We sell kitchen appliances to households that cook daily and are replacing an old stove. We need a slide-in gas range, a cooktop with an oven below, that looks built into the cabinets.

1. Volume is 100,000 a year. It's a mid-priced product: cost matters, but not at the expense of a solid feel.
2. It slides into a 762 mm (30 in) cabinet opening. The worktops are 914 mm high; the cooktop surface lies level with them or up to 15 mm above. From wall to handle it's 820 mm at most.
3. It runs on natural gas, supplied at about 7 in water column through a 1/2 NPT connection, and on a 120 V, 15 A socket (NEMA 5-15). Both are behind it, 60 to 150 mm above the floor, and stand up to 75 mm out from the wall. The range still has to go right back.
4. Four 200 mm pans and a flat griddle plate of at least 300 x 180 mm are used at once. A 20 kg pot may stand over any burner.
5. The strongest burner gives at least 16,000 BTU/h. One burner holds a sauce at 1,500 BTU/h or less.
6. Brushing against a control must not release gas. Working it takes no more than 20 N.
7. Boiled-over liquid must not run into the burners, and whatever gets dirty lifts off for washing.
8. The oven holds at least 140 litres, and both bakes and broils. Racks go in at five or more heights, carry 10 kg, and pull half way out without tipping.
9. The oven cleans itself without chemicals. In a 25 °C room, outside metal stays below 67 °C and glass below 78 °C. The door can't be opened while the oven is hotter than for cooking.
10. A 34 kg (75 lb) load on the open door neither tips the range nor bends it.
11. There is storage below the oven for trays of 500 x 400 mm, stacked 90 mm high.
12. Two people can carry it: 110 kg at most.

The designer's answer:

## Sharing out 921 mm of height

The opening is 762 mm, so everything below the worktop stays within 759 mm, which leaves 1.5 mm a side. Only the vent trim, which stands on the cooktop and so above the worktop, uses the full 762 mm.

From the floor up there is a storage drawer with its front at 42 to 212 mm, the oven from 215 to 775 mm, insulation, a burner box from 840 mm, and the cooktop at 921 mm. A broiler below the oven would save a burner in the roof, but it would take the drawer's place. Bake and broil therefore each get a burner inside the oven. With the bake burner under a lift-out floor at 280 mm, 610 x 495 x 523 mm remain, or 158 litres.

The wall fittings need a hollow in the back. A folded recess gives about 87 mm of depth to the wall. The regulator stands in it, with its inlet pointing sideways, and leaves about 200 mm of width for connector, shut-off valve and plug.

## Five flames and a griddle

Four round burners stand 482 mm apart across and 232 mm front to back, so 200 mm pans don't touch. The fifth lies under the griddle. A round one would heat only the griddle's middle, so it is an oval, 200 mm long over its cap. The griddle's floor is flat for 366 x 213 mm.

The regulator brings the gas down to 5 in water column, which drives it out of a jet at about 58 m/s. The power burner's 2.05 mm jet has 3.3 mm² of area. At that speed, a discharge factor of 0.87 and 37 MJ/m³ it would pass 6.2 kW, or 21,000 BTU/h; with losses in valve and tube I expect about 18,600 BTU/h. The small burner gives about 5,000 BTU/h from 1.0 mm. Each valve has a needle screw set to a quarter of its burner's full flame, so the small one goes down to 1,250 BTU/h.

The grates are sand-cast iron with bars 10.5 mm wide and 13 mm high. If one finger takes a whole 20 kg pot at its tip, 200 N x 74 mm on about 260 mm³ gives 57 MPa. Common grey iron, EN-GJL-150, breaks at about 150 MPa.

The top is one drawn sheet of 0.8 mm stainless 304 with a 25 mm well. The burners sit on seats raised 13 mm above its floor, so more than 2 litres can stand in the well before it reaches a head. Two screws on each seat hold the top to the jet holder beneath.

Screwed down, the heads would have to be wiped in place, so they lie loose. Two pockets under each fit over the seat's screw heads. It goes back only in two positions, half a turn apart, and both keep its lugs clear of the electrode. A smaller head would also go onto a larger seat, over too large a jet and away from the spark. Before release, screws and pockets must therefore get a different spacing for each size. Caps, grates and griddle lie loose too.

## A valve that needs two movements

A plain rotary valve opens when a hip catches the knob. Here a pin on the stem rests in a notch of the valve's cover, and the knob turns only after a 3 mm push. The spring is 0.7 mm wire, 5.3 mm in mean diameter, with five active coils: about 2.8 N/mm. Fitted 3 mm short of its free length, it resists with 8.5 N at first and 17 N when pushed.

The same spring seats a tapered brass plug, whose ground taper is the seal. Full flame comes at 90 degrees and the low flame near 270, so turning off from low passes through full. Bodies are die-cast aluminium A380, with the bore finished after casting. All five clamp to one square steel manifold.

## Living with a 450 °C oven

Catalytic linings would treat the walls but not the floor or the door glass. Burning the soil off at 450 °C cleans everything, so that heat decides the rest.

The cavity is low-carbon steel, 0.8 mm, welded and then enamelled. It has about 45 mm of glass wool on each side and 32 mm behind and below, or 18 mm under the channel that feeds air to the bake burner. Fan motor and gas fittings stand behind the wool on ceramic posts. The wall between the bake and broil fittings, 510 mm apart, grows by 510 x 12e-6 x 425 = 2.6 mm, so the pipe that joins them is bowed and gives.

The control board sits just above the door. A 60 m³/h blower sends air along a duct under the burner box and past the board. That air takes up about 20 W per kelvin, so 500 W of stray heat warms it by 25 K. The door has an outer pane, a three-pane pack, and an air path from its open bottom to slots in its top.

A thermostat on the oven wall cuts the gas relays' coils at 330 °C unless the door switch and the latch's locked switch, in series, bridge it. The oven therefore reaches cleaning heat only when shut and locked. Only the board's program would then keep the latch shut until the oven has cooled, so the latch motor is fed through a second thermostat, which also opens at 330 °C.

## Weight on the open door

At the middle of the open door, 34 kg makes 334 N x 0.307 m = 103 Nm about the front frame, or 51 Nm per hinge. Taken over the hinge's own 69 mm foot, that would push and pull the 1 mm frame with about 740 N. I put each hinge's case in a 710 mm galvanised channel behind the frame; over that length the couple falls to about 72 N. The door's own weight, some 14 kg, adds about two fifths to all of these.

At the door's edge the same load tips with 334 x 0.64 = 214 Nm about the front legs. A 93 kg range, whose heavy door puts its centre of mass forward of the middle, resists with only about 190 Nm, less what the open door itself takes away. Alone it would tip, so a bracket screwed to the floor holds a rear leg.

## Racks and drawer

Ribs pressed into the oven's sides, 57 mm apart, give seven heights. Each rib's rear holds down the tail of the rack below, and a lobe stops it 266 mm out of 466. The drawer is a hemmed galvanised pan, 600 x 466 x 110 mm, on two bought slides.

## Tools that 100,000 a year pay for

- **Sheet:** Most of the body and oven is stamped and folded, with relieved corners and one thickness per piece. Screw holes are tapped in collars drawn from the sheet, which saves most loose nuts. Top, control panel, vent trim, caps, door liner and the oven's ribbed sides are drawn, so their raised and sunken shapes get sloping sides, and any holes are pierced afterwards.
- **Castings and mouldings:** Heads, jet holders, valve bodies and griddle are die cast with draft. Knobs are moulded PC-ABS, cored from beneath.
- **Bar and tube:** Plugs, stems and jets are free-cutting brass. Gas tubes are bent to 20 or 40 mm radii.
- **Bought:** regulator, oven safety valve, igniters, spark module, motors, latch, hinges, slides, glass, wool and screws.

One glow igniter takes 3.2 A x 120 V = 384 W. Fan, lamp and blower bring it to about 470 W, well within the socket's 1,800 W.

## Building it from the base up

Legs, slides, sides, regulator and recess go on the base. The oven is welded and enamelled, wrapped in wool and set in from the front. Its fittings and burners follow, then the burner box, manifold with valves, tubes and jets. Top, control panel, back and trim close it. Oven floor, racks, door, drawer and grates come last.

## Check against the brief

1. **Volume and price:** the processes suit the volume; not costed, which must be done before release. The solid feel is to be judged on a sample.
2. **Fit:** met. 759 mm below the worktop, cooktop 7 mm above it, 745 mm deep over handle and rear screws.
3. **Connections:** met for depth, 87 mm. The bend of the gas connector is to be tried.
4. **Pans and pot:** met on the grates, with 57 of about 150 MPa in the worst finger. The griddle's size is met, with 366 x 213 mm flat. The same pot on the griddle, over the fifth burner, is to be tested hot: 200 N in the middle of its 478 mm span would put about 110 MPa into the low rims along its sides, and at 200 °C the alloy yields at about that. Ribs under the rims therefore reach 10 mm below the griddle's floor. With them, 200 N x 478 mm / 4 on about 590 mm³ gives 40 MPa. At 260 °C the alloy yields at about 55 MPa, so the ribs must stay cooler than that. They end 1 mm higher than the grates' rails beside them, which leaves the flame its way out.
5. **Flames:** 18,600 and 1,250 BTU/h by calculation; to be tested.
6. **Controls:** the push before the turn is met, at 17 N by calculation. Turning friction is to be tested. The oven starts from a touch keypad, whose program must ask for a second key before gas flows; that program isn't in the model yet.
7. **Spills:** met for up to about 2 litres standing in the well; liquid that runs over a cap, and could creep under a loose head, is to be tested. Lifting off is met only in part: heads, caps, grates and griddle do, but the top is screwed down and is wiped in place; whether a top that stays put will do is a question for the buyer.
8. **Oven:** volume, seven heights and 266 mm of travel are met. Pulled that far, a rack has its middle about 40 mm ahead of its ribs, but the rib above holds its tail down, so it doesn't tip. The 10 kg load is to be tested: a 250 mm dish borne by the rack's 8 mm middle bar alone would bring it to about 230 MPa, near yield when cold and beyond it at cooking heat. The wires spread some of that; unless a sum shows that they take enough, the bar must grow to 10 mm, which gives about 120 MPa.
9. **Cleaning:** missed at the vent trim; the rest is to be tested. The wiring allows cleaning heat only behind a locked door, and no program can unlock an oven hotter than 330 °C. I estimate 58 °C on the glass and 63 °C on the door's metal. A hollow drawer front would reach up to 67 °C at its top, which has no margin, so it is filled with 40 mm of glass wool. That passes 0.045 / 0.04 = 1.1 W/m²K, where the empty hollow would pass about 3. Behind the pull, where fingers go, there is room for only 18 mm, though, which passes 0.045 / 0.018 = 2.5 W/m²K, and the top edge also takes heat through its folded sheet, so the gain at both is to be measured. The vent trim, through which the oven's exhaust leaves, will be hotter than 67 °C, so there the limit is missed. The flue must end in a spout that keeps the exhaust off the trim, with air between them, and whose own hot mouth lies sunk below the trim's face. The flue's mouth is 37 mm deep and the trim's flat top only 36 mm, so the spout has to be narrower; how narrow the oven burners' draught allows must be worked out, and whether that is enough has to be tested. The spout isn't in the model below yet, and must be before release.
10. **Door load:** missed by estimate. The 34 kg alone put about 165 MPa into the 1 mm frame, against about 180, and drop the door's edge by 2.2 mm. The door's own weight brings the stress to about 230 MPa, so before release the frame must be made 1.5 mm thick, which brings it to about 155 MPa or less, and then tested. Tipping depends on the installer fitting the bracket.
11. **Storage:** met; 598 x 464 mm inside, and 106 mm deep over the screw heads.
12. **Mass:** about 93 kg, estimated; to be weighed.

One more weak spot: the blower cools only the middle and front of the burner box. Under the outer burners its floor may reach 130 °C, so the electrics, but for the silicone-covered spark leads, stay over the duct or in front.

design.py (build123d, millimetres) builds the pieces and their assembly, and ends with product, the parts list, where each made piece names the folder of its shop programs. Its other words: bodies: what moves as one, the first standing still; joins: how the copies of a body hold; joints: a tree, each at 0 in the pose drawn; after: joints that move first; holds_by: the pair that keeps a setting, or hand, or load; flexible: thin and springy; stops: copies that meet at the end of a range; springs: their two ends; cables: drawn only; order: each copy with the way it comes from, and how far; show: about six seconds of the product at work; comes_out: pulls right out; beside: lies by the product; carries: the load of its use; yearly: how many are made in a year; spec: the ratings, loads, sizes and flows of such a product. Part 1 of 4:

FILE: design.py
"""Thirty-inch slide-in gas range: five sealed burners, a gas convection oven and a storage drawer."""

from functools import cache
from math import cos, radians, sin, sqrt, tan

from build123d import *


WIDTH, TOP_W, TOP_Z = 762, 759, 921  # all that lies below the worktop is 29 7/8 in at most, for a 30 in cabinet opening
T, FRAME_T, HEAVY_T, BASE_T = 0.8, 1, 1.5, 2  # sheet thicknesses
M4, CLEAR, COLLAR_H, BOSS_H = 4, 4.5, 1.1, 10  # the screws of the body, their holes, and what they hold in
M4_PILOT, M10_PILOT = 6, 12.5  # holes for the collars of DIN 929 weld nuts
X, Y, Z = Vector(1, 0, 0), Vector(0, 1, 0), Vector(0, 0, 1)
ON_FLOOR = (Align.CENTER, Align.CENTER, Align.MIN)


def mirrored(*points):
    return [(s * x, y) for x, y in points for s in (-1, 1)]


# ---- top, grates and vent trim
TOP_FRONT, REAR_Y, TOP_SKIRT = -253.5, 328, 28
LEDGE_W, LEDGE_REAR, LEDGE_DEPTH = 746, 257, 3
WELL, WELL_DEPTH, LOCATORS = (722, 466, 32), 25, mirrored((148, -247), (148, 247))
SEAT_H, SEAT_SLOPE = 13, 21
SEAT_Z = TOP_Z - WELL_DEPTH + SEAT_H
GRATE_Z, GRATE_L, GRATE_OUT, GRATE_IN = 951, 489, 130, 123.5
BAR_W, BAR_H, END_BAR_W, BAR_ROWS, FINGER_GAP, CROSS_L = 10.5, 13, 16, (0, 57, 175.5), 74, 151
FOOT_Y, FOOT_H, FOOT_HOLE = 239, 4, 7
FEET = [(x, s * FOOT_Y) for x in (-104, 100) for s in (-1, 1)]
GRIDDLE_W, GRIDDLE_L, GRIDDLE_PARTING = 229, 493, -5
GRIDDLE_FEET, GRIDDLE_LUG = 186, (130, 231.5)
GRIDDLE_RIB_X, GRIDDLE_RIB, GRIDDLE_RIB_Z = 110.8, (6.4, 410, 2), -19  # they end just above the grates' side rails, and let the flame out
SIDE_LOCATORS = mirrored(*[(345 + x, s * FOOT_Y) for x in (-7.5, 7.5) for s in (-1, 1)])  # beside the grates' outer feet
TRIM_FRONT, TRIM_BROW, TRIM_STEP, TRIM_REAR, TRIM_H = 265, 279, 315, REAR_Y + 2 * T, 28

# ---- surface burners. Sizes: cap, straight run of the oval, seat; then ports, their depth and the venturi's throat
BURNER_X, BURNER_Y = 241, 116
SIZES = {"small": (55, 0, 78, 18, 4.5, 8), "medium": (81, 0, 110, 27, 7, 10), "large": (110, 0, 131, 45, 7, 12), "oval": (55, 145, 78, 16, 4.5, 10)}
# In the order of the knobs: size, place, bearing of the electrode, jet. Each alone, at 5 in water column, gives about 5,000, 18,600, 10,100, 15,000 and 10,100 BTU/h.
BURNERS = [("small", (-BURNER_X, BURNER_Y), 42, 1.0), ("large", (-BURNER_X, -BURNER_Y), 86, 2.05), ("oval", (0, 0), 0, 1.45),
           ("large", (BURNER_X, -BURNER_Y), 42, 1.8), ("medium", (BURNER_X, BURNER_Y), 96, 1.45)]
HEAD_H, HEAD_FLOOR, HEAD_SCREW, VENTURI_L, THROAT_Z, GATE_W = 18, 4.5, 13.5, 32, -24, 10
HEAD_KEY = (6.4, 0, 3, 6.1)  # blind pockets under the head, over the heads of the screws that hold the top
CAP_T, CAP_H, CAP_OVERHANG = 1.5, 3.5, 6
ELECTRODE_H, ELECTRODE_HOLE = 12, 7.4  # its sparking edge above the seat; the hole for its 7 mm ceramic
HOLDER_FOOT, HOLDER_SCREW, INLET_Z, JET_Z, JET_HEX, JET_HEAD, JET_SHANK, JET_BORE = 3, 25, 10, 24, 8, 3.5, 7.5, 3
TUBE, PIPE, BROIL_TUBE, TUBE_R, PIPE_R = (6, 0.8), (12, 1), (8, 1), 20, 40  # diameter and wall, bend radii
PORT_Y, VALVE_PORT_Y, PORT_DEPTH, SOCKET_D, SOCKET_DEPTH = 22, 32, 10, 6.2, 14  # M10x1 port for a 6 mm tube nut

# ---- control panel
PANEL_T, PANEL_SLOPE, PANEL_REAR, PANEL_FRONT, PANEL_BOTTOM, KNOB_Y = 1, 10, -255, -386, 840, -320
PANEL = Pos(0, KNOB_Y, TOP_Z - (PANEL_REAR - KNOB_Y) * tan(radians(PANEL_SLOPE))) * Rot(PANEL_SLOPE, 0, 0)
KNOB_END, KNOB_PITCH = 334, 71
KNOB_X = [-KNOB_END, KNOB_PITCH - KNOB_END, KNOB_END - 2 * KNOB_PITCH, KNOB_END - KNOB_PITCH, KNOB_END]
KNOB_D, KNOB_H, GRIP_ARCH, KNOB_WALL, KNOB_GAP, CLIP_T = 52, 27, 105, 2, 5, 0.4
SPILL_RIM, SPILL_RUN, SPILL_H = 26, 11, 3  # a raised oval under each knob keeps spills out of its two holes
TICK_D, TICK_DEPTH = 1.5, 0.15  # sunk with a drill's point
TICKS = [(x + 31 * cos(radians(a)), 31 * sin(radians(a))) for x in KNOB_X for a in (-20, -36, -52, 200, 216, 232)]
KEYPAD, KEYPAD_T, KEYPAD_SKIN, DISPLAY, DISPLAY_Y = (286, 96), 3, 0.5, (58, 26), 19
BOARD, BOARD_T, BOARD_Y, POST_H, BOARD_POSTS = (276, 88), 1.6, 3, 8, mirrored(*[(x, y) for x in (56, 131) for y in (-34, 40)])
# The board's plugs: first pin, pitch, leads
PLUGS = [((-111, 40), 7.62, ["neutral", "live", "blower", "lock", "lamp", "fan"]), ((-40.5, 40), 7.62, ["broil", "bake"]),
         ((92, 40), 3.96, ["sensor a", "sensor b", "feed", "permit", "door", "locked", "unlocked"])]
TERMINALS = {name: (x + pitch * k, y) for (x, y), pitch, names in PLUGS for k, name in enumerate(names)}
KEYPAD_TAIL, TAIL_HOLE, KEYPAD_PLUG = (-70, 25), 14, (70, 12)  # the tail's socket passes through panel and board

# ---- valves: z runs up the stem from the body's top face
VALVE_DROP, PUSH, TURN = 20, 3, 270
STEM_D, STEM_FLAT, STEM_BORE, STEM_FOOT, STEM_IN = 6.35, 4.75, 6.4, -6, 11  # standard 1/4 in flatted valve stem
STEM_TOP, PIN_D, PIN_L, PIN_TIP, PIN_HOLE, SLOT_W, NOTCH_PLAY = VALVE_DROP + KNOB_GAP + STEM_IN, 2.5, 14, 8.8, 2.48, 2.6, 0.4
TAPER, SEAT_STOCK = [(6.5, -5), (4.5, -27)], 0.3  # radius and height of the seat's ends; cast on for lapping
PLUG_TOP, PLUG_PLAY, SPRING_BORE, SPRING_SEAT, PLUG_BORE, PLUG_BORE_L, GAS_Z, OUTLET_Z = 2.5, 0.02, 6.6, -15.5, 5, 8, -21, -32
INLET_D = 4  # it spans the step from one of the plug's holes to the next, so the flame never goes out between them
PLUG_PORTS = {90: (4, GAS_Z), 135: (1.6, GAS_Z - 1), 180: (1, GAS_Z - 1), 225: (0.6, GAS_Z - 1)}  # turn of the knob: hole that then faces the inlet, and its height
# The low flame: over these turns a relief in the plug leads gas up to a ring groove, from which it passes the low-flame screw to the outlet
RELIEF_TURNS, RELIEF_R, RELIEF_Z, RELIEF_W, RELIEF_CUTTER, RING_R, RING_Z, RING_W = (180, 268), 4.4, -20.2, 5, 8, 4.8, -15, 2
BYPASS_Y, BYPASS_TOP, BYPASS_BACK, BYPASS_FEED, BYPASS_SEAT, BYPASS_SEAT_Z, GLAND_D = 16, -1, 22.5, 1.98, 1.5, -17.3, 4.2
NEEDLE_TAPER, LOW_SHARE = 0.25, 0.25  # the needle's diameter per length; each screw is set to this share of its burner's full flame
SPRING = {"wire": 0.7, "outer": 6, "active_coils": 5, "free_length": 12.5, "fitted_length": STEM_FOOT - SPRING_SEAT}
COVER_T, COVER_H, SWITCH_H, COVER_SCREW, SADDLE_Y, SADDLE_SCREW, STRAP_T = 6, 10, 6, 14.5, -13, 14, 3
SWITCH_TAB_X = (-13, 13)  # the live tabs stand clear of the screwdriver that sets the low flame
MANIFOLD, MANIFOLD_WALL, MANIFOLD_L, SPIGOT_D, SUPPLY_X = 20, 1.5, 708, 7, -170
BRACKET_W, BRACKET_H, BRACKET_FOOT, BRACKET_HOLE = 32, 40, 20, (12, 7)
VALVES = [PANEL * Pos(x, 0, -VALVE_DROP) for x in KNOB_X]
RAIL = PANEL * Pos(0, SADDLE_Y - MANIFOLD / 2, GAS_Z - VALVE_DROP)

# ---- body
BODY_W, BOX_W, FRAME_Y, BASE_Z, DECK_Z, FLANGE = 756, 753, -295, 40, 840, 25
BODY_FRONT, BOX_Z = FRAME_Y + FRAME_T, DECK_Z + T
BODY_D, BODY_Y, SEAM_X = REAR_Y - BODY_FRONT, (REAR_Y + BODY_FRONT) / 2, BODY_W / 2 - 14
SIDE_SCREWS = mirrored((SEAM_X, BODY_Y - 230), (SEAM_X, BODY_Y + 230))
SEAM_SCREWS = mirrored((SEAM_X, 120), (SEAM_X, 460), (SEAM_X, 800))
TOP_SCREWS, TRIM_SCREWS = mirrored((260, TOP_Z - 16)), mirrored((110, TOP_Z + 9), (330, TOP_Z + 9))
LEGS, LEG_TOP, GAS_Y = mirrored((336, BODY_Y - 275), (336, BODY_Y + 275)), 73, 280
REGULATOR_X, REGULATOR_PORT_Z, REGULATOR_INLET_Z, FEED_X = SUPPLY_X + 20, 70, 28, SUPPLY_X + 40
BLOCK, EARTH, MODULE, LIMITER = (170, GAS_Y), (235, GAS_Y), (-118, -120), (-100, -235)  # the limiter stands clear of what drips from the top's front seam
GROMMET, FRONT_GROMMET, GROMMET_HOLE = (-60, 304), (-205, -245), 32
REGULATOR_SCREWS, BLOCK_SCREWS, MODULE_SCREWS = [(-46, 0), (46, 28)], mirrored((30, 0)), mirrored((47, 0))
RECESS_X, RECESS_Y, RECESS_TOP, CORD = (-310, 110), 245, 175, (262, 95)  # room in the back for gas connector, shut-off valve and wall socket
RECESS_SCREWS = [(x, RECESS_Y - 12) for x in (RECESS_X[0] + 60, RECESS_X[1] - 60)]
# Cooling air runs from the blower along a duct under the burner box, rises before a partition, passes the board and leaves over the door
DUCT_X, DUCT_Y, DUCT_H, BLOWER_X, BLOWER_SCREWS = (-180, 90), (-224, 258), 34, (-35, 86), [(-20, 295), (70, 295)]
PARTITION, PARTITION_X, PARTITION_Y, HARNESS_Z = (236, 50, 75), -38, -170, 867

# ---- oven
OVEN_W, OVEN_BOTTOM, OVEN_FLOOR, OVEN_ROOF, WALL_Y, OVEN_R, OVEN_SIDE, PAN_SEAM = 610, 215, 280, 775, 230, 10, 20, 195
OVEN_D, OVEN_Y, MOUTH, WOOL = WALL_Y - T - BODY_FRONT, (WALL_Y - T + BODY_FRONT) / 2, (612, 470, 20), 25
SILL_Y, SILL_H, FLOOR_Y, FLOOR_D = -256, 80, -18, 470  # the sill is level with the mouth, and the floor lies behind it
RIBS = [333 + 57 * k for k in range(8)]  # their upper edges; the last only holds the top rack down, and the broil burner keeps racks off it
RIB_L, RIB_H, RIB_SLOPE, RIB_FRONT_W, RIB_REAR_W, STOP_W, STOP_Y = 486, 8, 25, 18, 41, 51, -102
RACK_ROD, RACK_WIRE, RACK_D, RACK_Y, RACK_OFF, RACK_TAIL, RACK_TRAVEL = 8, 4, 466, -46, 5, 33, 266
RACK_W, RACK_WIRES = OVEN_W - 2 * RACK_OFF, [44 * k for k in range(-6, 7)]
RACK_Z = [RIBS[k] - RACK_OFF * tan(radians(RIB_SLOPE)) + RACK_ROD / 2 / cos(radians(RIB_SLOPE)) for k in (1, 4)]
FIRE, FIRE_FRONT, FIRE_L, FIRE_RISE, FIRE_PORT, FIRE_PORTS = (25, 1), -200, 443, 25, 2, [15 + 6 * k for k in range(58)]
CARRY_OVER = range(-75, 76, 15)  # bearings of the ports that lead the flame from the igniter's row to the other
SHUTTER_L, SHUTTER_Y, SHUTTER_SLIT, SHUTTER_SCREW, SHUTTER_PILOT = 52, 400, 15, 416, 2.2
BAKE_Z, BROIL_Z, FAN_Z, IGNITER_X = OVEN_BOTTOM + FIRE_RISE, OVEN_ROOF - FIRE_RISE, 520, 26
SAFETY_IN_X, BROIL_X, SAFETY_PORT_Z, ELBOW_PORT_Z, INSERTED = -30, 65, 32, -26, 12
FLUE, FLUE_X, FLUE_Y, FLUE_LEAN, FLUE_RISE, FLUE_WOOL = (110, 30, 1), 180, 190, 36, 151, 12
FLUE_L = FLUE_RISE / cos(radians(FLUE_LEAN))
STAY_X, STAY_Z, STAY_SCREW, SPREADER_DROP, REFLECTOR_Y, REFLECTOR_L = 295, 540, 30, 16, 8, 356
STAND_OFF, STAND_OFF_D, EAR_T = 32, 12, 2  # ceramic posts carry motor, gas fittings and heat shield outside the wool
SHIELD_W, SHIELD_L, SHIELD_Y, SHIELD_SCREWS = 646, 554, -14, mirrored((270, -210), (270, 160))
FAN_D, FAN_BLADES, FAN_OFF, MOTOR_OFF, COVER_D, COVER_DEPTH = 140, 6, 10, 46, 250, 31
COVER_SCREWS = [(117 * cos(radians(a)), 117 * sin(radians(a))) for a in (90, 210, 330)]
# Bought units on the cavity's rear wall: place (x, z), turn, their screws, the opening that they reach through
UNITS = {"bake igniter": ((IGNITER_X, BAKE_Z), 0, [(18, 0), (30, 0)], (17, 19, 2)), "broil igniter": ((-IGNITER_X, BROIL_Z), 180, [(18, 0), (30, 0)], (17, 19, 2)),
         "motor": ((0, FAN_Z), 0, mirrored((44, 0)), 12), "lamp": ((-235, 725), 0, mirrored((31, 0)), 45), "sensor": ((235, 715), 0, mirrored((12, 0)), 5),
         "thermostat": ((-95, 660), 0, mirrored((15, 0)), None), "latch thermostat": ((-155, 660), 0, mirrored((15, 0)), None), "safety valve": ((0, BAKE_Z), 0, [(-78, 0), (98, 0)], FIRE[0] + 2.2),
         "elbow": ((0, BROIL_Z), 0, [(90, -8), (90, 8)], FIRE[0] + 2.2)}
IGNITERS, ON_POSTS, ON_WALL = ("bake igniter", "broil igniter"), ("motor", "safety valve", "elbow"), ("lamp", "sensor", "thermostat", "latch thermostat")

# ---- door and drawer
DOOR_W, DOOR_Y, DOOR_T, DOOR_BOTTOM, DOOR_TOP, LINER_BOTTOM, LINER_DEPTH = 750, -346, 45, 238, 826, 268, 25
DOOR_H, DOOR_Z, LINER_Y = DOOR_TOP - DOOR_BOTTOM, (DOOR_TOP + DOOR_BOTTOM) / 2, DOOR_Y + DOOR_T
PANES, PANE_RECESS, PANE_SCREWS, RIM_Y, RIM_SCREWS = (470, 280, 23), 4, mirrored((245, -150), (245, 150)), -15, (-220, 220)
BAFFLE, BAFFLE_OFF = (660, 498, 20), DOOR_T - PANE_RECESS - PANES[2] - 2 * T  # air rises between skin and baffle
GASKET, GASKET_D, MOUTH_Z = (642, 498, 34), 8.2, 530  # the door squeezes it to 6
HANDLE_D, HANDLE_X, HANDLE_Z, HANDLE_OFF, HANDLE_R, SPACER_T, STIFFENER = 20, 320, 785, 54, 32, 2, (40, 300, 14)
HINGE_X, HINGE_Y, HINGE_Z, HINGE_SCREWS, ARM_SCREWS = 339, -320, 250, (-46, -30), (60, 330)
POST_X, POST_W, POST_D, POST_ENDS, POST_SCREWS, HINGE_CASE = 352, 26, 60, (-170, 540), (-150, -110, 520), (12, 24)
LOCK_Y, LOCK_Z, LOCK_SCREWS, LOCK_TURN = -280, 808, mirrored((30, 822)), 20
SWITCH_X, SWITCH_Z, SWITCH_HOLE, SWITCH_STROKE = -343, 815, 14, 5
DRAWER, DRAWER_Z, FRONT_BOTTOM, FRONT_TOP, FRONT_D = (600, 466, 110), 58, 42, 212, DOOR_T - 3
FRONT_H, FRONT_Z, FRONT_SCREW_OFF, FRONT_SCREWS = FRONT_TOP - FRONT_BOTTOM, (FRONT_TOP + FRONT_BOTTOM) / 2, 28, (-50, 50)
PULL, PULL_Z, PAN_SCREWS = (240, 32, 10), 183, mirrored((310, 82), (310, 148))
PAN_TAB, PAN_TAB_H, PAN_TAB_Z = 20, 86, 57
DRAWER_Y = DOOR_Y + FRONT_D + DRAWER[1] / 2
SLIDE_X, SLIDE_Y, SLIDE_L, SLIDE_FOOT, SLIDE_SCREWS = 200, -65, 450, 21, (-180, 180)


# ================================================================ shapes that many pieces use

def disc(d, run=0):
    """A circle, or an oval that runs along y."""
    with BuildSketch() as s:
        SlotCenterToCenter(run, d, rotation=90) if run else Circle(d / 2)
    return s.sketch


def rounded(w, h, r):
    with BuildSketch() as s:
        RectangleRounded(w, h, r)
    return s.sketch


def drafted(sketch, z0, z1, angle):
    """The sketch at z0, narrowing by the angle toward z1."""
    with BuildPart() as p:
        extrude(sketch.moved(Pos(0, 0, z0)), z1 - z0, dir=Z)
        draft([f for f in faces() if abs(f.normal_at().Z) < 0.5], Plane.XY.offset(z0), angle if z1 > z0 else -angle)
    return p.part


def turned(*profile):
    """A round body about z from (radius, height) points."""
    with BuildPart() as p:
        with BuildSketch(Plane.XZ):
            Polygon(*profile, align=None)
        revolve(axis=Axis.Z)
    return p.part


def peg(d, z0, z1, d1=None):
    return turned((0, z0), (d / 2, z0), ((d1 or d) / 2, z1), (0, z1))


def drilled(d, depth):
    """A drilled hole from z = 0 downward, with the drill's point."""
    return turned((0, 0), (d / 2, 0), (d / 2, -depth), (0, -depth - 0.3 * d))


def brick(x0, x1, y0, y1, z0, z1):
    return Solid.make_box(x1 - x0, y1 - y0, z1 - z0, Plane((x0, y0, z0)))


def hexagon(af, z0, z1):
    with BuildPart() as p:
        with BuildSketch(Plane.XY.offset(z0)):
            RegularPolygon(af / 2, 6, major_radius=False)
        extrude(amount=z1 - z0)
    return p.part


def facing(point, way):
    """The place at a point whose z points that way."""
    return Plane(point, z_dir=way).location


def across(y):
    """The upright plane at y, with x to the right and z up."""
    return Plane.XZ.offset(-y)


def on_flat(points, z, way=Z):
    return [facing((*p, z), way) for p in points]


def on_face(points, y, way):
    return [facing((x, y, z), way) for x, z in points]


def shifted(points, x, y):
    return [(u + x, v + y) for u, v in points]


def level(shape, *heights):
    """The edges that lie flat at these heights."""
    return [e for e in shape.edges() if any(all(abs((e @ u).Z - z) < 1e-3 for u in (0, 0.4, 1)) for z in heights)]


def punch(plane, points, size, reach=3):
    """Cuts what lies within reach of the plane: round holes (a diameter) or windows (width, height, corner radius)."""
    outline = (rounded(*size) if isinstance(size, tuple) else disc(size)).face()
    extrude([plane.location * Pos(*p) * outline for p in points], reach, both=True, mode=Mode.SUBTRACT)


def collars(places, t=T):
    """Tapped M4 holes, with collars drawn out of the sheet's face at these places."""
    add([place * peg(M4 + t, 0, COLLAR_H) for place in places])
    add([place * peg(M4, -t, COLLAR_H) for place in places], mode=Mode.SUBTRACT)


def drawn(form, t=T, cuts=()):
    """The drawn sheet that lies inside a form's faces, open below, and pierced."""
    with BuildPart() as p:
        add(form)
        offset(amount=-t, openings=faces().sort_by(Axis.Z)[0])
        for cut in cuts:
            punch(*cut)
    return p.part

def strip(plane, points, width, t=T, radii=None):
    """Bent sheet that lies to the left of a line of points. Inner radii are one thickness unless given."""
    line = [Vector(p) for p in points]
    normals = [Z.cross(b - a).normalized() for a, b in zip(line, line[1:])]
    pairs = list(zip(normals[:1] + normals, normals + normals[-1:]))
    other = [p + (a + b) * (t / (1 + a.dot(b))) for p, (a, b) in zip(line, pairs)]
    with BuildPart() as p:
        with BuildSketch(plane):
            Polygon(*line, *other[::-1], align=None)
            for k, r in enumerate(radii or [t] * (len(line) - 2), 1):
                inside, outside = (other[k], line[k]) if pairs[k][0].cross(pairs[k][1]).Z > 0 else (line[k], other[k])
                fillet(vertices().sort_by_distance(inside)[0], r)
                fillet(vertices().sort_by_distance(outside)[0], r + t)
        extrude(amount=width / 2, both=True)
    return p.part


def tray(w, d, t, sides, front, rear):
    """A panel on z = 0 with flanges of these heights turned up, and relieved corners."""
    relief = 2 * t + 1
    y0, y1 = -d / 2 + relief * bool(front), d / 2 - relief * bool(rear)
    with BuildPart() as p:
        add(strip(across((y0 + y1) / 2), [(-w / 2, sides), (-w / 2, 0), (w / 2, 0), (w / 2, sides)], y1 - y0, t))
        add(strip(Plane.YZ, [(-d / 2, front)] * bool(front) + [(-d / 2, 0), (d / 2, 0)] + [(d / 2, rear)] * bool(rear), w - 2 * relief, t))
    return p.part


def hem(length, leg=6):
    """Turns the upper edge of a wall outward. The wall's outer face is x = 0, and it ends at z = 0."""
    with BuildPart() as p:
        with BuildSketch(Plane.XZ):
            with Locations((T, 0)):
                Circle(2 * T)
                Circle(T, mode=Mode.SUBTRACT)
            split(bisect_by=Plane.XZ, keep=Keep.BOTTOM)
            with Locations((2.5 * T, -leg / 2)):
                Rectangle(T, leg)
        extrude(amount=length / 2, both=True)
    return p.part


def bent(points, r, d, wall=0):
    """Tube or rod along straights joined by bends of one radius."""
    with BuildPart() as p:
        with BuildLine() as path:
            FilletPolyline(*points, radius=r)
        with BuildSketch(Plane(points[0], z_dir=Vector(points[1]) - Vector(points[0]))):
            Circle(d / 2)
            if wall:
                Circle(d / 2 - wall, mode=Mode.SUBTRACT)
        sweep(path=path.wire())
    return p.part


def tube(d, wall, length):
    return turned((d / 2 - wall, 0), (d / 2, 0), (d / 2, length), (d / 2 - wall, length))

# ================================================================ cooktop

def electrode_at(size, place, bearing):
    r = SIZES[size][0] / 2 + 2
    return place[0] + r * cos(radians(bearing)), place[1] + r * sin(radians(bearing))


PLACES, ELECTRODES = [b[1] for b in BURNERS], [electrode_at(*b[:3]) for b in BURNERS]
HEAD_SCREWS = [p for place in PLACES for p in shifted(mirrored((HEAD_SCREW, 0)), *place)]
HOLDER_SCREWS = [p for place in PLACES for p in shifted(mirrored((HOLDER_SCREW, 0)), *place)]
SEAT = Plane.XY.offset(SEAT_Z - TOP_Z)
TOP_CUTS = [(SEAT, PLACES, 19), (SEAT, HEAD_SCREWS, 3.4), (SEAT, ELECTRODES, ELECTRODE_HOLE), (Plane.XY, [(0, 296)], (672, 50, 14)),
            (across(REAR_Y), shifted(TOP_SCREWS, 0, -TOP_Z), M4_PILOT)]


@cache
def top_form():
    def flat(z):
        return p.faces().filter_by(Plane.XY).filter_by_position(Axis.Z, z - 0.1, z + 0.1)[0]
    with BuildPart() as p:
        with BuildSketch(Pos(0, (TOP_FRONT + REAR_Y) / 2)):
            RectangleRounded(TOP_W, REAR_Y - TOP_FRONT, 6)
        extrude(amount=-TOP_SKIRT)
        add(Pos(0, LEDGE_REAR - 300) * drafted(rounded(LEDGE_W, 600, 30), 0, -LEDGE_DEPTH, 55), mode=Mode.SUBTRACT)  # the grates' ledge, open in front
        fillet([e for e in level(p, 0, -LEDGE_DEPTH) if abs(e.center().X) < LEDGE_W / 2 + 1 and TOP_FRONT + 1 < e.center().Y < LEDGE_REAR + 1], 4)
        fillet([e for e in level(p, 0) if e.center().Y > REAR_Y - 0.1], 2.4)
        add(drafted(rounded(*WELL), -LEDGE_DEPTH, -WELL_DEPTH, 40), mode=Mode.SUBTRACT)
        fillet(flat(-WELL_DEPTH).edges(), 8)
        fillet(flat(-LEDGE_DEPTH).inner_wires()[0].edges(), 4)
        for size, place, *_ in BURNERS:
            _, run, seat, *_ = SIZES[size]
            add(Pos(*place) * drafted(disc(seat + 2 * SEAT_SLOPE, run), -WELL_DEPTH, SEAT_H - WELL_DEPTH, 58))
        fillet([e for w in flat(-WELL_DEPTH).inner_wires() for e in w.edges()] + level(p, SEAT_H - WELL_DEPTH), 4)
        for places, size in ((LOCATORS, (20, 6.4)), (SIDE_LOCATORS, (6.4, 8))):  # bumps keep the grates' feet in place
            bump = drafted(rounded(*size, 3.1), -LEDGE_DEPTH, 1.8 - LEDGE_DEPTH, 45)
            with Locations(*places):
                add(bump.fillet(1.6, level(bump, 1.8 - LEDGE_DEPTH)))
    return p.part


def make_top():
    return drawn(top_form(), T, TOP_CUTS)


LEG_H = GRATE_Z - BAR_H - (TOP_Z - LEDGE_DEPTH + FOOT_H)


@cache
def grate_casting():
    """Origin on the line of the two burners, at the parting; the bars rise from it."""
    mid, width = (GRATE_IN - GRATE_OUT) / 2, GRATE_IN + GRATE_OUT
    with BuildPart() as p:
        with BuildSketch(mode=Mode.PRIVATE) as bars:
            with Locations((mid, 0)), GridLocations(0, GRATE_L - END_BAR_W, 1, 2):
                Rectangle(width, END_BAR_W)
            with Locations(*{(mid, s * y) for y in BAR_ROWS for s in (-1, 1)}):
                Rectangle(width, BAR_W)
            Rectangle(FINGER_GAP, GRATE_L - 4 * END_BAR_W, mode=Mode.SUBTRACT)
            with GridLocations(0, 2 * BURNER_Y, 1, 2):
                Rectangle(BAR_W, CROSS_L)
                with Locations((mid, 0)):
                    Rectangle(width, BAR_W)
            fillet(vertices(), 3.5)
        for face in bars.faces():
            bar = drafted(face, 0, BAR_H, 4)
            add(bar.fillet(1.5, level(bar, BAR_H)))
        with BuildSketch(Plane.XZ):  # the side rails lie lower than the bars
            x0, x1 = 0.5 - GRATE_OUT, GRATE_IN - 0.5
            Polygon((x0, 0), (x0 + 1, -7), (x0 + 17, -7), (x0 + 20, 0), (x0 + 10, 8), (x0 + 0.8, 8), align=None)
            Polygon((x1 - 12, 0), (x1 - 11, -7), (x1 - 1, -7), (x1, 0), (x1 - 2.5, 8), (x1 - 11, 8), align=None)
            fillet([v for v in vertices() if abs(v.Y) > 1], 2)
        extrude(amount=(GRATE_L - END_BAR_W) / 2, both=True)
        with Locations((16 - GRATE_OUT, 0), (GRATE_IN - 16, 0)), GridLocations(0, GRATE_L - END_BAR_W, 1, 2):
            add(drafted(rounded(32, END_BAR_W, 3.5), 0, -LEG_H, 2))
        with Locations((GRIDDLE_LUG[0], 0)), GridLocations(0, 2 * GRIDDLE_LUG[1], 1, 2):  # upright stops for the griddle's feet
            add(drafted(rounded(22, 7.5, 2.5), 0, -13, 2))
    return p.part


def make_grate():
    with BuildPart() as p:
        add(grate_casting())
        with Locations(*[facing((*f, -LEG_H), -Z) for f in FEET]):
            add(drilled(4, FOOT_HOLE), mode=Mode.SUBTRACT)
    return p.part


def make_griddle():
    """z = 0 is level with the grates. The floor falls to a grease trough at each end."""
    def pan(grow):
        with BuildPart() as q:
            with BuildSketch(Plane.YZ):
                half = [(221 + grow, 0), (215.5 + grow, -11 - grow), (183, -6 - grow)]
                Polygon(*[(-y, z) for y, z in half], *half[::-1], align=None)
            extrude(amount=110.5 + grow, both=True)
            draft(faces().filter_by(Axis.X), Plane.XY, -20)
            fillet([e for e in edges() if e.center().Z < -1 and abs(abs(e.center().Y) - 183) > 0.1], 2.5 + grow)
        return q.part
    with BuildPart() as p:
        add(drafted(rounded(GRIDDLE_W, GRIDDLE_L, 3), GRIDDLE_PARTING, -1.5, 3))
        with GridLocations(0, GRIDDLE_L - END_BAR_W - 1.2, 1, 2):
            add(drafted(rounded(GRIDDLE_W - 2, END_BAR_W, 2.5), -1.5, 0, 20))
        with GridLocations(0, 2 * FOOT_Y, 1, 2):  # skirts and feet
            add(drafted(rounded(GRIDDLE_W - 4, 3.6, 1.5), GRIDDLE_PARTING, -14, 2))
        ledge = TOP_Z - LEDGE_DEPTH - GRATE_Z
        with GridLocations(GRIDDLE_FEET, 2 * FOOT_Y, 2, 2):
            add(drafted(rounded(36, 5.4, 2.4), GRIDDLE_PARTING, ledge, 2))
        add(pan(3.2).split(Plane.XY.offset(GRIDDLE_PARTING), Keep.BOTTOM))
        underside = faces().filter_by(Plane.XY).filter_by_position(Axis.Z, GRIDDLE_PARTING - 0.1, GRIDDLE_PARTING + 0.1)[0]
        fillet([e for w in underside.inner_wires() for e in w.edges()], 0.6)
        with GridLocations(2 * GRIDDLE_RIB_X, 0, 2, 1):  # ribs under the side rims carry a heavy pot
            add(drafted(rounded(*GRIDDLE_RIB), -3, GRIDDLE_RIB_Z, 2))
        add(pan(0), mode=Mode.SUBTRACT)
    return p.part


def cap_form(size):
    with BuildPart() as p:
        add(drafted(disc(*SIZES[size][:2]), CAP_T - CAP_H, CAP_T, 5))
        fillet(level(p, CAP_T), 2 * CAP_T)
    return p.part


def make_cap(size):
    """Its underside, z = 0, lies on the head's crown; a short lip goes over the head's lugs, and the flames pass under it."""
    return drawn(cap_form(size), CAP_T)


def make_head(size):
    """A ported ring round a venturi. It lies loose on its seat, keyed by the two screws that hold the top there."""
    cap, run, _, ports, depth, throat = SIZES[size]
    r = cap / 2 - CAP_OVERHANG
    angles = [360 * (k + 0.5) / ports for k in range(ports)]
    slots = [Pos(0, run / 2 if a < 180 else -run / 2) * Rot(0, 0, a) for a in angles]
    slots += [Pos(0, run * ((k + 0.5) / ports - 0.5)) * Rot(0, 0, a) for k in range(ports) for a in (0, 180) if run]
    lugs = [Pos(0, s * run / 2) * Rot(0, 0, s * a) for s in (-1, 1) for a in (45, 135)] if run else [Rot(0, 0, a) for a in (0, 120, 240)]
    with BuildPart() as p:
        add(drafted(disc(2 * r, run), 0, HEAD_H, 1.5))
        add(brick(-r, 2 - r, -GATE_W / 2, GATE_W / 2, 0, 2))  # land for the gate
        with Locations(*lugs):
            add(Pos(r + 1, 0) * drafted(rounded(5.8, 3.4, 1.2), 0, HEAD_H - 0.5, 1.5))
        room = drafted(disc(2 * r - 6, run), HEAD_H, HEAD_FLOOR, 3)
        add(room.fillet(1, level(room, HEAD_FLOOR)), mode=Mode.SUBTRACT)
        with Locations(*slots):
            add(Pos(r - 2, 0) * drafted(rounded(8, 2.3, 0.5), HEAD_H, HEAD_H - depth, 3), mode=Mode.SUBTRACT)
        add(turned((0, -VENTURI_L), (8.2, -VENTURI_L), (9.2, 0), (8.9, 11), (0, 11)))
        fillet([e for e in level(p, HEAD_FLOOR) if (e @ 0).length < HEAD_SCREW], 1)
        add(turned((0, -VENTURI_L), (6.8, -VENTURI_L), (throat / 2, THROAT_Z), (throat / 2 + 1.4, 11), (0, 11)), mode=Mode.SUBTRACT)
        with GridLocations(2 * HEAD_SCREW, 0, 2, 1):
            add(peg(*HEAD_KEY), mode=Mode.SUBTRACT)
    return p.part


def port_core():
    """The cast hole of a tube port, from its face downward."""
    return turned((0, 0), (4.2, 0), (3.8, 1 - PORT_DEPTH), (2, 0.5 - PORT_DEPTH), (1.6, -PORT_Y), (0, -PORT_Y))


def port(reach=PORT_Y):
    """M10x1 for the tube nut, the cone that closes its sleeve, the tube's socket and the gas way."""
    with BuildPart() as p:
        add([peg(10, 0, 1.5 - PORT_DEPTH), drilled(9, PORT_DEPTH), drilled(SOCKET_D, SOCKET_DEPTH), drilled(4.2, reach)])
    return p.part


HOLDER_H, HOLDER_PORT = SEAT_Z - T - BOX_Z, facing((0, -PORT_Y, INLET_Z), -Y)


def holder_casting():
    """Stands on the burner box and carries jet, top and head."""
    with BuildPart() as p:
        add(drafted(rounded(2 * HOLDER_SCREW + 14, 16, 6), 0, HOLDER_FOOT, 2))
        add(peg(13.6, 0, JET_Z, 12))
        with GridLocations(2 * HEAD_SCREW, 0, 2, 1):
            add(peg(8.6, 0, HOLDER_H, 6.2))
        with BuildSketch(Plane.XZ):
            Polygon((-7.6, 0), (7.6, 0), (7, INLET_Z + 7), (-7, INLET_Z + 7), align=None)
            fillet(vertices().group_by(Axis.Y)[-1], 6.5)
        extrude(amount=PORT_Y)
        add([HOLDER_PORT * port_core(), peg(4.8, JET_Z, INLET_Z + 3.5, 3.6)], mode=Mode.SUBTRACT)
        punch(Plane.XY, mirrored((HOLDER_SCREW, 0)), CLEAR, 4)
    return p.part


def make_holder():
    with BuildPart() as p:
        add(holder_casting())
        add(HOLDER_PORT * port(), mode=Mode.SUBTRACT)
        with Locations((0, 0, JET_Z)):
            add([peg(6, 0, -JET_SHANK - 1.5), drilled(5.25, JET_Z - INLET_Z)], mode=Mode.SUBTRACT)
        with Locations(*[(x, 0, HOLDER_H) for x, _ in mirrored((HEAD_SCREW, 0))]):
            add([peg(3, 0, -10), drilled(2.5, 11.5)], mode=Mode.SUBTRACT)
    return p.part


def make_jet(bore):
    """Injector with an M6x0.75 thread."""
    with BuildPart() as p:
        add([hexagon(JET_HEX, 0, JET_HEAD), turned((0, 0), (2.4, 0), (2.4, -1.2), (3, -1.2), (3, 0.6 - JET_SHANK), (2.4, -JET_SHANK), (0, -JET_SHANK))])
        add([facing((0, 0, -JET_SHANK), -Z) * drilled(JET_BORE, JET_SHANK + 1), peg(bore, 0, JET_HEAD)], mode=Mode.SUBTRACT)
    return p.part


VALVE_PORT = facing((0, VALVE_PORT_Y, OUTLET_Z), Y)
HOLDERS = [Pos(*place, BOX_Z) for place in PLACES]
PORTS = [(valve * VALVE_PORT, holder * HOLDER_PORT) for valve, holder in zip(VALVES, HOLDERS)]


def tube_line(k):
    """From valve k to its jet holder, starting at the origin."""
    valve, holder = PORTS[k]
    line = [(valve * Pos(0, 0, z)).position for z in (-SOCKET_DEPTH, 35)] + [(holder * Pos(0, 0, z)).position for z in (40, -SOCKET_DEPTH)]
    if PLACES[k][1] > 0:  # passes outside the front burner
        line.insert(2, Vector(line[0].X, -30, line[-1].Z))
    return [p - line[0] for p in line]


def make_burner_tube(k):
    return bent(tube_line(k), TUBE_R, *TUBE)


CROWN, BROW = Plane.XY.offset(TRIM_H), across((TRIM_FRONT + TRIM_BROW) / 2)
VENTS = [(181, 110), (301, 104)]  # middle and length of the main slots
TRIM_CUTS = [*[(CROWN, mirrored((x, 294.5)), (w, 12, 3)) for x, w in VENTS],
             *[(CROWN, mirrored((x, 322.5)), (w, 6.5, 2.5), 4) for x, w in [(64, 82)] + [(148 + 82 * k, 76) for k in range(3)]],
             *[(BROW, sorted(set(mirrored((x, TRIM_H / 2)))), (w, 16, 3), 6) for x, w in [(0, 100), (85, 43)] + VENTS],
             (across(TRIM_REAR), shifted(TRIM_SCREWS, 0, -TOP_Z), CLEAR)]


@cache
def trim_form():
    with BuildPart() as p:
        with BuildSketch(Plane.YZ):
            Polygon((TRIM_FRONT, 0), (TRIM_REAR, 0), (TRIM_REAR, TRIM_H - 2), (TRIM_STEP + 2, TRIM_H - 2), (TRIM_STEP - 2, TRIM_H), (TRIM_BROW, TRIM_H), align=None)
            fillet([v for v in vertices() if abs(v.X - TRIM_STEP) < 3], 3)
        extrude(amount=WIDTH / 2, both=True)
        add(drafted(rounded(WIDTH, 900, 1), 0, TRIM_H + 1, 12), mode=Mode.INTERSECT)
        fillet([e for e in edges() if 5 < e.center().Z < TRIM_H - 5], 5)
        fillet([e for e in edges() if e.center().Z > TRIM_H - 3], 2.4)
    return p.part


def make_vent_trim():
    return drawn(trim_form(), T, TRIM_CUTS)


# ================================================================ control panel

WINDOW = (PANEL * Pos(0, DISPLAY_Y, -KEYPAD_T)).position
RIM_TOP = Plane(PANEL).offset(SPILL_H)
PANEL_CUTS = [(RIM_TOP, [(x, 0) for x in KNOB_X], 16), (RIM_TOP, [(x, BYPASS_Y) for x in KNOB_X], 6),  # for the stems and the low-flame screws
              (Plane(PANEL).offset(-KEYPAD_T), BOARD_POSTS, 4.2), (Plane(PANEL).offset(-KEYPAD_T), [KEYPAD_TAIL], TAIL_HOLE),
              (Plane.XY.offset(WINDOW.Z), [(0, WINDOW.Y)], (DISPLAY[0] + 3, DISPLAY[1] + 3, 2), 6)]


@cache
def panel_form():
    """Origin on the floor, beneath the middle of the range."""
    with BuildPart() as p:
        with BuildSketch(Pos(0, (PANEL_REAR + PANEL_FRONT) / 2, PANEL_BOTTOM)):
            Rectangle(TOP_W, PANEL_REAR - PANEL_FRONT)
            fillet(vertices().group_by(Axis.Y)[0], 14)
            fillet(vertices().group_by(Axis.Y)[-1], 4)
        extrude(amount=100)
        split(bisect_by=Plane(PANEL), keep=Keep.BOTTOM)
        fillet(faces().sort_by(Axis.Z)[-1].edges(), 3)
        add(PANEL * drafted(rounded(KEYPAD[0] + 8, KEYPAD[1] + 8, 9), 0, -KEYPAD_T, 40), mode=Mode.SUBTRACT)
        fillet([e for e in edges(Select.LAST) if abs(Plane(PANEL).to_local_coords(e.center()).Z + KEYPAD_T / 2) > 1], 2)
        with Locations(*[PANEL * Pos(x, SPILL_RUN / 2) for x in KNOB_X]):
            add(drafted(disc(SPILL_RIM, SPILL_RUN), 0, SPILL_H, 45))
        fillet([e for e in edges(Select.LAST) if abs(RIM_TOP.to_local_coords(e @ 0.5).Z + SPILL_H / 2) > 1], 2)
    return p.part


def make_control_panel():
    with BuildPart() as p:
        add(drawn(panel_form(), PANEL_T, PANEL_CUTS))
        add(brick(-WIDTH, WIDTH, PANEL_REAR - 5, PANEL_REAR + 1, 0, TOP_Z - 12), mode=Mode.SUBTRACT)  # the rear flange is short
        with Locations(*[PANEL * Pos(*p) for p in TICKS]):
            add(drilled(TICK_D, TICK_DEPTH), mode=Mode.SUBTRACT)
    return p.part


def stem_section(grow=0):
    """The flatted stem; its flat looks along +y."""
    with BuildSketch() as s:
        Circle(STEM_D / 2 + grow)
        split(bisect_by=across(STEM_FLAT - STEM_D / 2 + grow))
    return s.sketch


def make_knob():
    def shape(w):
        r = KNOB_D / 2 - w
        with BuildPart() as q:
            add(turned((0, 0), (r, 0), (r, 1.2), (r - 1, 10 - w / 2), (r - 3 + w / 2, 12 - w), (0, 13 - w)))
            with BuildPart():  # the grip, flaring into the dial
                with BuildSketch(Plane.XZ):
                    with BuildLine():
                        Polyline((8.7 - w, 17), (7.7 - w, KNOB_H), (w - 7.7, KNOB_H), (w - 8.7, 17))
                        for s in (-1, 1):
                            TangentArc((s * (8.7 - w), 17), (s * (13.5 - w), 11 - w), tangent=(s * 0.1, -1))
                        Line((w - 13.5, 11 - w), (13.5 - w, 11 - w))
                    make_face()
                extrude(amount=r, both=True)
                with BuildSketch(Plane.YZ), Locations((0, KNOB_H - 0.2 - GRIP_ARCH)):
                    Circle(GRIP_ARCH - w)
                extrude(amount=r, both=True, mode=Mode.INTERSECT)
                add(peg(2 * r - 5.2, 5, KNOB_H, 2 * r - 8.8), mode=Mode.INTERSECT)
                if not w:
                    fillet([e for e in edges() if e.bounding_box().min.Z > KNOB_H - 3 and max(abs((e @ 0.5).X) / 6, abs((e @ 0.5).Y) / 20) > 1], 1)
        return q.part
    with BuildPart() as p:
        add(shape(0))
        add(shape(KNOB_WALL), mode=Mode.SUBTRACT)
        add(drafted(stem_section(CLIP_T + 1.4), 0, KNOB_H - 1.5, -0.6))  # socket for the stem and its clip
        add([drafted(stem_section(CLIP_T + 0.07), 0, STEM_IN, 0.52), drafted(stem_section(-0.4), STEM_IN, KNOB_H - 2.2, 0.6)], mode=Mode.SUBTRACT)
        with BuildPart(mode=Mode.SUBTRACT):  # the pointer runs over the grip's end
            with BuildSketch(Plane.YZ):
                Polygon((11, 25.5), (21.2, 23.9), (22.1, 13.5), (26, 13.5), (26, KNOB_H), (11, KNOB_H), align=None)
            extrude(amount=2, both=True)
            add(Pos(0, 19.5) * drafted(rounded(2.4, 15, 1), KNOB_H, 13, 1.5), mode=Mode.INTERSECT)
    return p.part


def make_board():
    """Its parts face down, away from the panel."""
    with BuildPart() as p:
        extrude(Pos(0, BOARD_Y) * rounded(*BOARD, 3), BOARD_T)
        punch(Plane.XY, BOARD_POSTS, 3.2)
        punch(Plane.XY, [(-KEYPAD_TAIL[0], KEYPAD_TAIL[1])], TAIL_HOLE)
    return p.part

# ================================================================ valves and manifold

INLET, BYPASS, FEED = facing((0, SADDLE_Y, GAS_Z), -Y), Pos(0, BYPASS_Y, BYPASS_TOP), facing((0, BYPASS_BACK, RING_Z), Y)
SADDLE_ENDS = [facing((0, SADDLE_Y - MANIFOLD + 1, GAS_Z + s * SADDLE_SCREW), -Y) for s in (-1, 1)]


def valve_bore(stock=0):
    (r0, z0), (r1, z1) = TAPER
    return turned((0, 0), (9.8, 0), (9.5, z0), (r0 - stock, z0), (r1 - stock, z1), (3, z1 - 1), (2.7, OUTLET_Z - 2), (0, OUTLET_Z - 2))


def valve_casting():
    with BuildPart() as p:
        add(turned((0, 0), (12, 0), (12, -10), (9, -14), (8.2, OUTLET_Z), (7, -39), (0, -41)))
        with GridLocations(2 * COVER_SCREW, 0, 2, 1):
            add(turned((0, 0), (3.75, 0), (3.75, -11), (0, -14)))
        add(VALVE_PORT * peg(14, 0, -VALVE_PORT_Y, 15.4))
        add(facing((0, 0, BYPASS_TOP - 13), Y) * drafted(Rot(0, 0, 90) * rounded(9, 26.8, 1.5), 0, BYPASS_BACK, 1.5))  # rib for the low-flame screw
        add(INLET * turned((0, SADDLE_Y), (7.9, SADDLE_Y), (7.5, 0), (5.6, 0), (5.5, -1.15), (SPIGOT_D / 2, -1.15), (SPIGOT_D / 2 - 0.15, 2), (0, 2)))
        with Locations(*SADDLE_ENDS):  # the saddle's two legs straddle the manifold
            add(peg(6.2, 0, SADDLE_Y - MANIFOLD + 1, 7.6))
        add([valve_bore(SEAT_STOCK), VALVE_PORT * port_core()], mode=Mode.SUBTRACT)
    return p.part

def make_valve_body():
    with BuildPart() as p:
        add(valve_casting())
        add([valve_bore(), VALVE_PORT * port(VALVE_PORT_Y), INLET * peg(INLET_D, 2, SADDLE_Y + 2)], mode=Mode.SUBTRACT)
        with Locations(*SADDLE_ENDS, *mirrored((COVER_SCREW, 0))):
            add([peg(3, 0, -10), drilled(2.5, 11.5)], mode=Mode.SUBTRACT)
        with Locations(BYPASS):  # gland, M3 thread, chamber and seat
            add([drilled(GLAND_D, 6.5), peg(3, 0, -12.3), drilled(2.5, BYPASS_TOP - BYPASS_SEAT_Z - 0.3), peg(BYPASS_SEAT, 0, OUTLET_Z - BYPASS_TOP)], mode=Mode.SUBTRACT)
        add(FEED * peg(BYPASS_FEED, 0, 4 - BYPASS_BACK), mode=Mode.SUBTRACT)  # from the plug's ring groove; a pin shuts its outer end
    return p.part


PLUG = [(TAPER[1][0] - PLUG_PLAY + 0.05, TAPER[1][1] + 0.55), (TAPER[0][0] - PLUG_PLAY, TAPER[0][1]), (TAPER[0][0] - PLUG_PLAY, PLUG_TOP)]
PORT_WAYS = {turn: Vector(-sin(radians(turn)), -cos(radians(turn)), 0) for turn in (*PLUG_PORTS, *RELIEF_TURNS)}


def make_plug():
    """Gas enters by one of the side holes and leaves by the small end. The spring seats the greased taper, which is drawn with a little play"""
    with BuildPart() as p:
        add(turned((0, PLUG[0][1]), *PLUG, (0, PLUG_TOP)))
        add([peg(SPRING_BORE, SPRING_SEAT, PLUG_TOP), facing((0, 0, PLUG[0][1]), -Z) * drilled(PLUG_BORE, PLUG_BORE_L)], mode=Mode.SUBTRACT)
        add(brick(-SLOT_W / 2, SLOT_W / 2, -8, 8, -PUSH, PLUG_TOP), mode=Mode.SUBTRACT)  # the stem's pin slides in it
        for turn, (d, z) in PLUG_PORTS.items():
            add(facing((0, 0, z), PORT_WAYS[turn]) * peg(d, 0, 8), mode=Mode.SUBTRACT)
        add(turned((RING_R, RING_Z - RING_W / 2), (8, RING_Z - RING_W / 2), (8, RING_Z + RING_W / 2), (RING_R, RING_Z + RING_W / 2)), mode=Mode.SUBTRACT)
        with BuildSketch(Plane.XY.offset(RELIEF_Z)):
            SlotArc(Edge.make_circle(RELIEF_R + RELIEF_CUTTER / 2, start_angle=270 - RELIEF_TURNS[1], end_angle=270 - RELIEF_TURNS[0]), RELIEF_CUTTER)
        extrude(amount=RELIEF_W, dir=Z, mode=Mode.SUBTRACT)
    return p.part


# The low-flame screw, from its tip: needle, M3 thread, relief, and the head with its ring's groove. z = 0 meets the seat when it is shut.
NEEDLE = [(BYPASS_SEAT / 2 + NEEDLE_TAPER * z / 2, z) for z in (-2.8, 1.2)] + [(0.9, 4.6), (1.2, 4.6), (1.5, 4.9)]
NEEDLE_HEAD, NEEDLE_TOP, NEEDLE_R, NEEDLE_GROOVES, NEEDLE_SLOT = 10.8, 15.3, GLAND_D / 2 - 0.05, [(1.1, 9.4), (1.3, 11.7)], (1, 0.8)
GROOVE_W = 1.4


def make_low_flame_screw():
    with BuildPart() as p:
        add(turned((0, NEEDLE[0][1]), *NEEDLE, (1.5, NEEDLE_HEAD), (NEEDLE_R, NEEDLE_HEAD), (NEEDLE_R, NEEDLE_TOP), (0, NEEDLE_TOP)))
        for r, z in NEEDLE_GROOVES:
            add(Pos(0, 0, z) * tube(6, 3 - r, GROOVE_W), mode=Mode.SUBTRACT)
        add(brick(-3, 3, -NEEDLE_SLOT[0] / 2, NEEDLE_SLOT[0] / 2, NEEDLE_TOP - NEEDLE_SLOT[1], NEEDLE_TOP), mode=Mode.SUBTRACT)
    return p.part


def needle_lift(jet):
    """How far the screw stands off its seat for the low flame of a burner with this jet."""
    gap = jet * (LOW_SHARE ** -2 - 1) ** -0.25
    return (BYPASS_SEAT - sqrt(BYPASS_SEAT ** 2 - gap ** 2)) / NEEDLE_TAPER


NEEDLES = [v * Pos(0, BYPASS_Y, BYPASS_SEAT_Z + needle_lift(b[3])) for v, b in zip(VALVES, BURNERS)]


def make_stem():
    with BuildPart() as p:
        add(peg(STEM_D, STEM_FOOT, STEM_TOP))
        add(brick(-STEM_D, STEM_D, STEM_FLAT - STEM_D / 2, STEM_D, COVER_H - 1, STEM_TOP), mode=Mode.SUBTRACT)
        punch(Plane.XZ, [(0, PIN_D / 2)], PIN_HOLE, 5)
    return p.part


def make_valve_cover(bore=STEM_BORE, mouth=STEM_BORE):
    """At off the pin lies in its notch; pushed in, the pin swings between the two ends of its lug."""
    with BuildPart() as p:
        with BuildSketch(mode=Mode.PRIVATE) as outline:
            Circle(12)
            RectangleRounded(2 * COVER_SCREW + 7.5, 7.5, 2.5)
        add(drafted(outline.sketch, 0, COVER_T, 1.5))
        add(peg(10, COVER_T, COVER_H, 9.6))  # the collar guides the stem
        with GridLocations(2 * COVER_SCREW, 0, 2, 1):
            add(peg(6.8, COVER_T, COVER_H, 6.5))
        add(tube(18.6, 2.3, PUSH).moved(Pos(0, 0, -PUSH)) & brick(SLOT_W / 2 + 0.1, 10, SLOT_W / 2, 10, -PUSH, 0))
        recess = peg(13.8, 0, PLUG_TOP + 0.8, 13.6)
        add([recess.fillet(0.6, level(recess, PLUG_TOP + 0.8)), brick(-SLOT_W / 2 - NOTCH_PLAY, SLOT_W / 2, 0, 9.5, 0, PIN_D), peg(bore, 0, COVER_H, mouth)], mode=Mode.SUBTRACT)
        with GridLocations(2 * COVER_SCREW, 0, 2, 1):
            add(peg(3.3, 0, COVER_H, 4.3), mode=Mode.SUBTRACT)
    return p.part


def make_strap():
    with BuildPart() as p:
        extrude(rounded(14, 2 * SADDLE_SCREW + 14, 4), STRAP_T)
        punch(Plane.XY, [(0, -SADDLE_SCREW), (0, SADDLE_SCREW)], 3.4)
    return p.part


MANIFOLD_HOLES = [(x, SPIGOT_D + 0.2) for x in KNOB_X] + [(SUPPLY_X, PIPE[0] + 0.1)]


def make_manifold():
    with BuildPart() as p:
        with BuildSketch(Plane.YZ):
            RectangleRounded(MANIFOLD, MANIFOLD, 2)
            offset(amount=-MANIFOLD_WALL, mode=Mode.SUBTRACT)
        extrude(amount=MANIFOLD_L / 2, both=True)
        for x, d in MANIFOLD_HOLES:
            punch(across(MANIFOLD / 2), [(x, 0)], d)
    return p.part


def make_bracket():
    """Shuts and carries the ends of manifold and oven burners, and holds the control panel. Its foot points along +x."""
    with BuildPart() as p:
        add(strip(Plane.XZ, [(0, BRACKET_H), (0, 0), (BRACKET_FOOT, 0)], BRACKET_W, HEAVY_T))
        punch(Plane.XY, [BRACKET_HOLE], CLEAR)
        collars(on_flat([(BRACKET_HOLE[0], -BRACKET_HOLE[1])], HEAVY_T), HEAVY_T)
    return p.part


SUPPLY_START = (RAIL * Pos(SUPPLY_X, MANIFOLD / 2 - 4)).position
SUPPLY_RISE = (RAIL * Pos(SUPPLY_X, 55)).position
PIPE_FOOT_Z = BASE_Z + REGULATOR_PORT_Z - INSERTED
SUPPLY_LINE = [p - SUPPLY_START for p in (SUPPLY_START, SUPPLY_RISE, Vector(SUPPLY_X, GAS_Y, SUPPLY_RISE.Z), Vector(SUPPLY_X, GAS_Y, PIPE_FOOT_Z))]
FEED_LINE = [(0, 0, 0), (0, 0, 240), (SAFETY_IN_X - FEED_X, 0, 240), (SAFETY_IN_X - FEED_X, 0, BAKE_Z + SAFETY_PORT_Z - INSERTED - PIPE_FOOT_Z)]
BROIL_L = BROIL_Z + ELBOW_PORT_Z - BAKE_Z - SAFETY_PORT_Z + 2 * INSERTED
BROIL_LINE = [(0, 0, 0), (0, 0, 110), (80, 0, 180), (80, 0, BROIL_L - 180), (0, 0, BROIL_L - 110), (0, 0, BROIL_L)]


def make_supply_pipe():
    return bent(SUPPLY_LINE, PIPE_R, *PIPE)


def make_feed_pipe():
    return bent(FEED_LINE, PIPE_R, *PIPE)


def make_broil_pipe():
    """Its bow gives as the oven's wall grows with the heat."""
    return bent(BROIL_LINE, PIPE_R, *BROIL_TUBE)


# ================================================================ body

RAIL_BRACKETS = [Pos(s * MANIFOLD_L / 2, RAIL.position.Y, BOX_Z) * Rot(0, 0, 90 - 90 * s) for s in (-1, 1)]
PANEL_BRACKETS = [Pos(x, PANEL_FRONT + PANEL_T, BOX_Z) * Rot(0, 0, 90) for x in (-298, 298)]
FIRES = [Pos(0, FIRE_FRONT, z) * Rot(0, a, 0) for z, a in ((BAKE_Z, 0), (BROIL_Z, 180))]
FIRE_BRACKETS = [fire * Pos(0, 0, -FIRE_RISE) * Rot(0, 0, -90) for fire in FIRES]
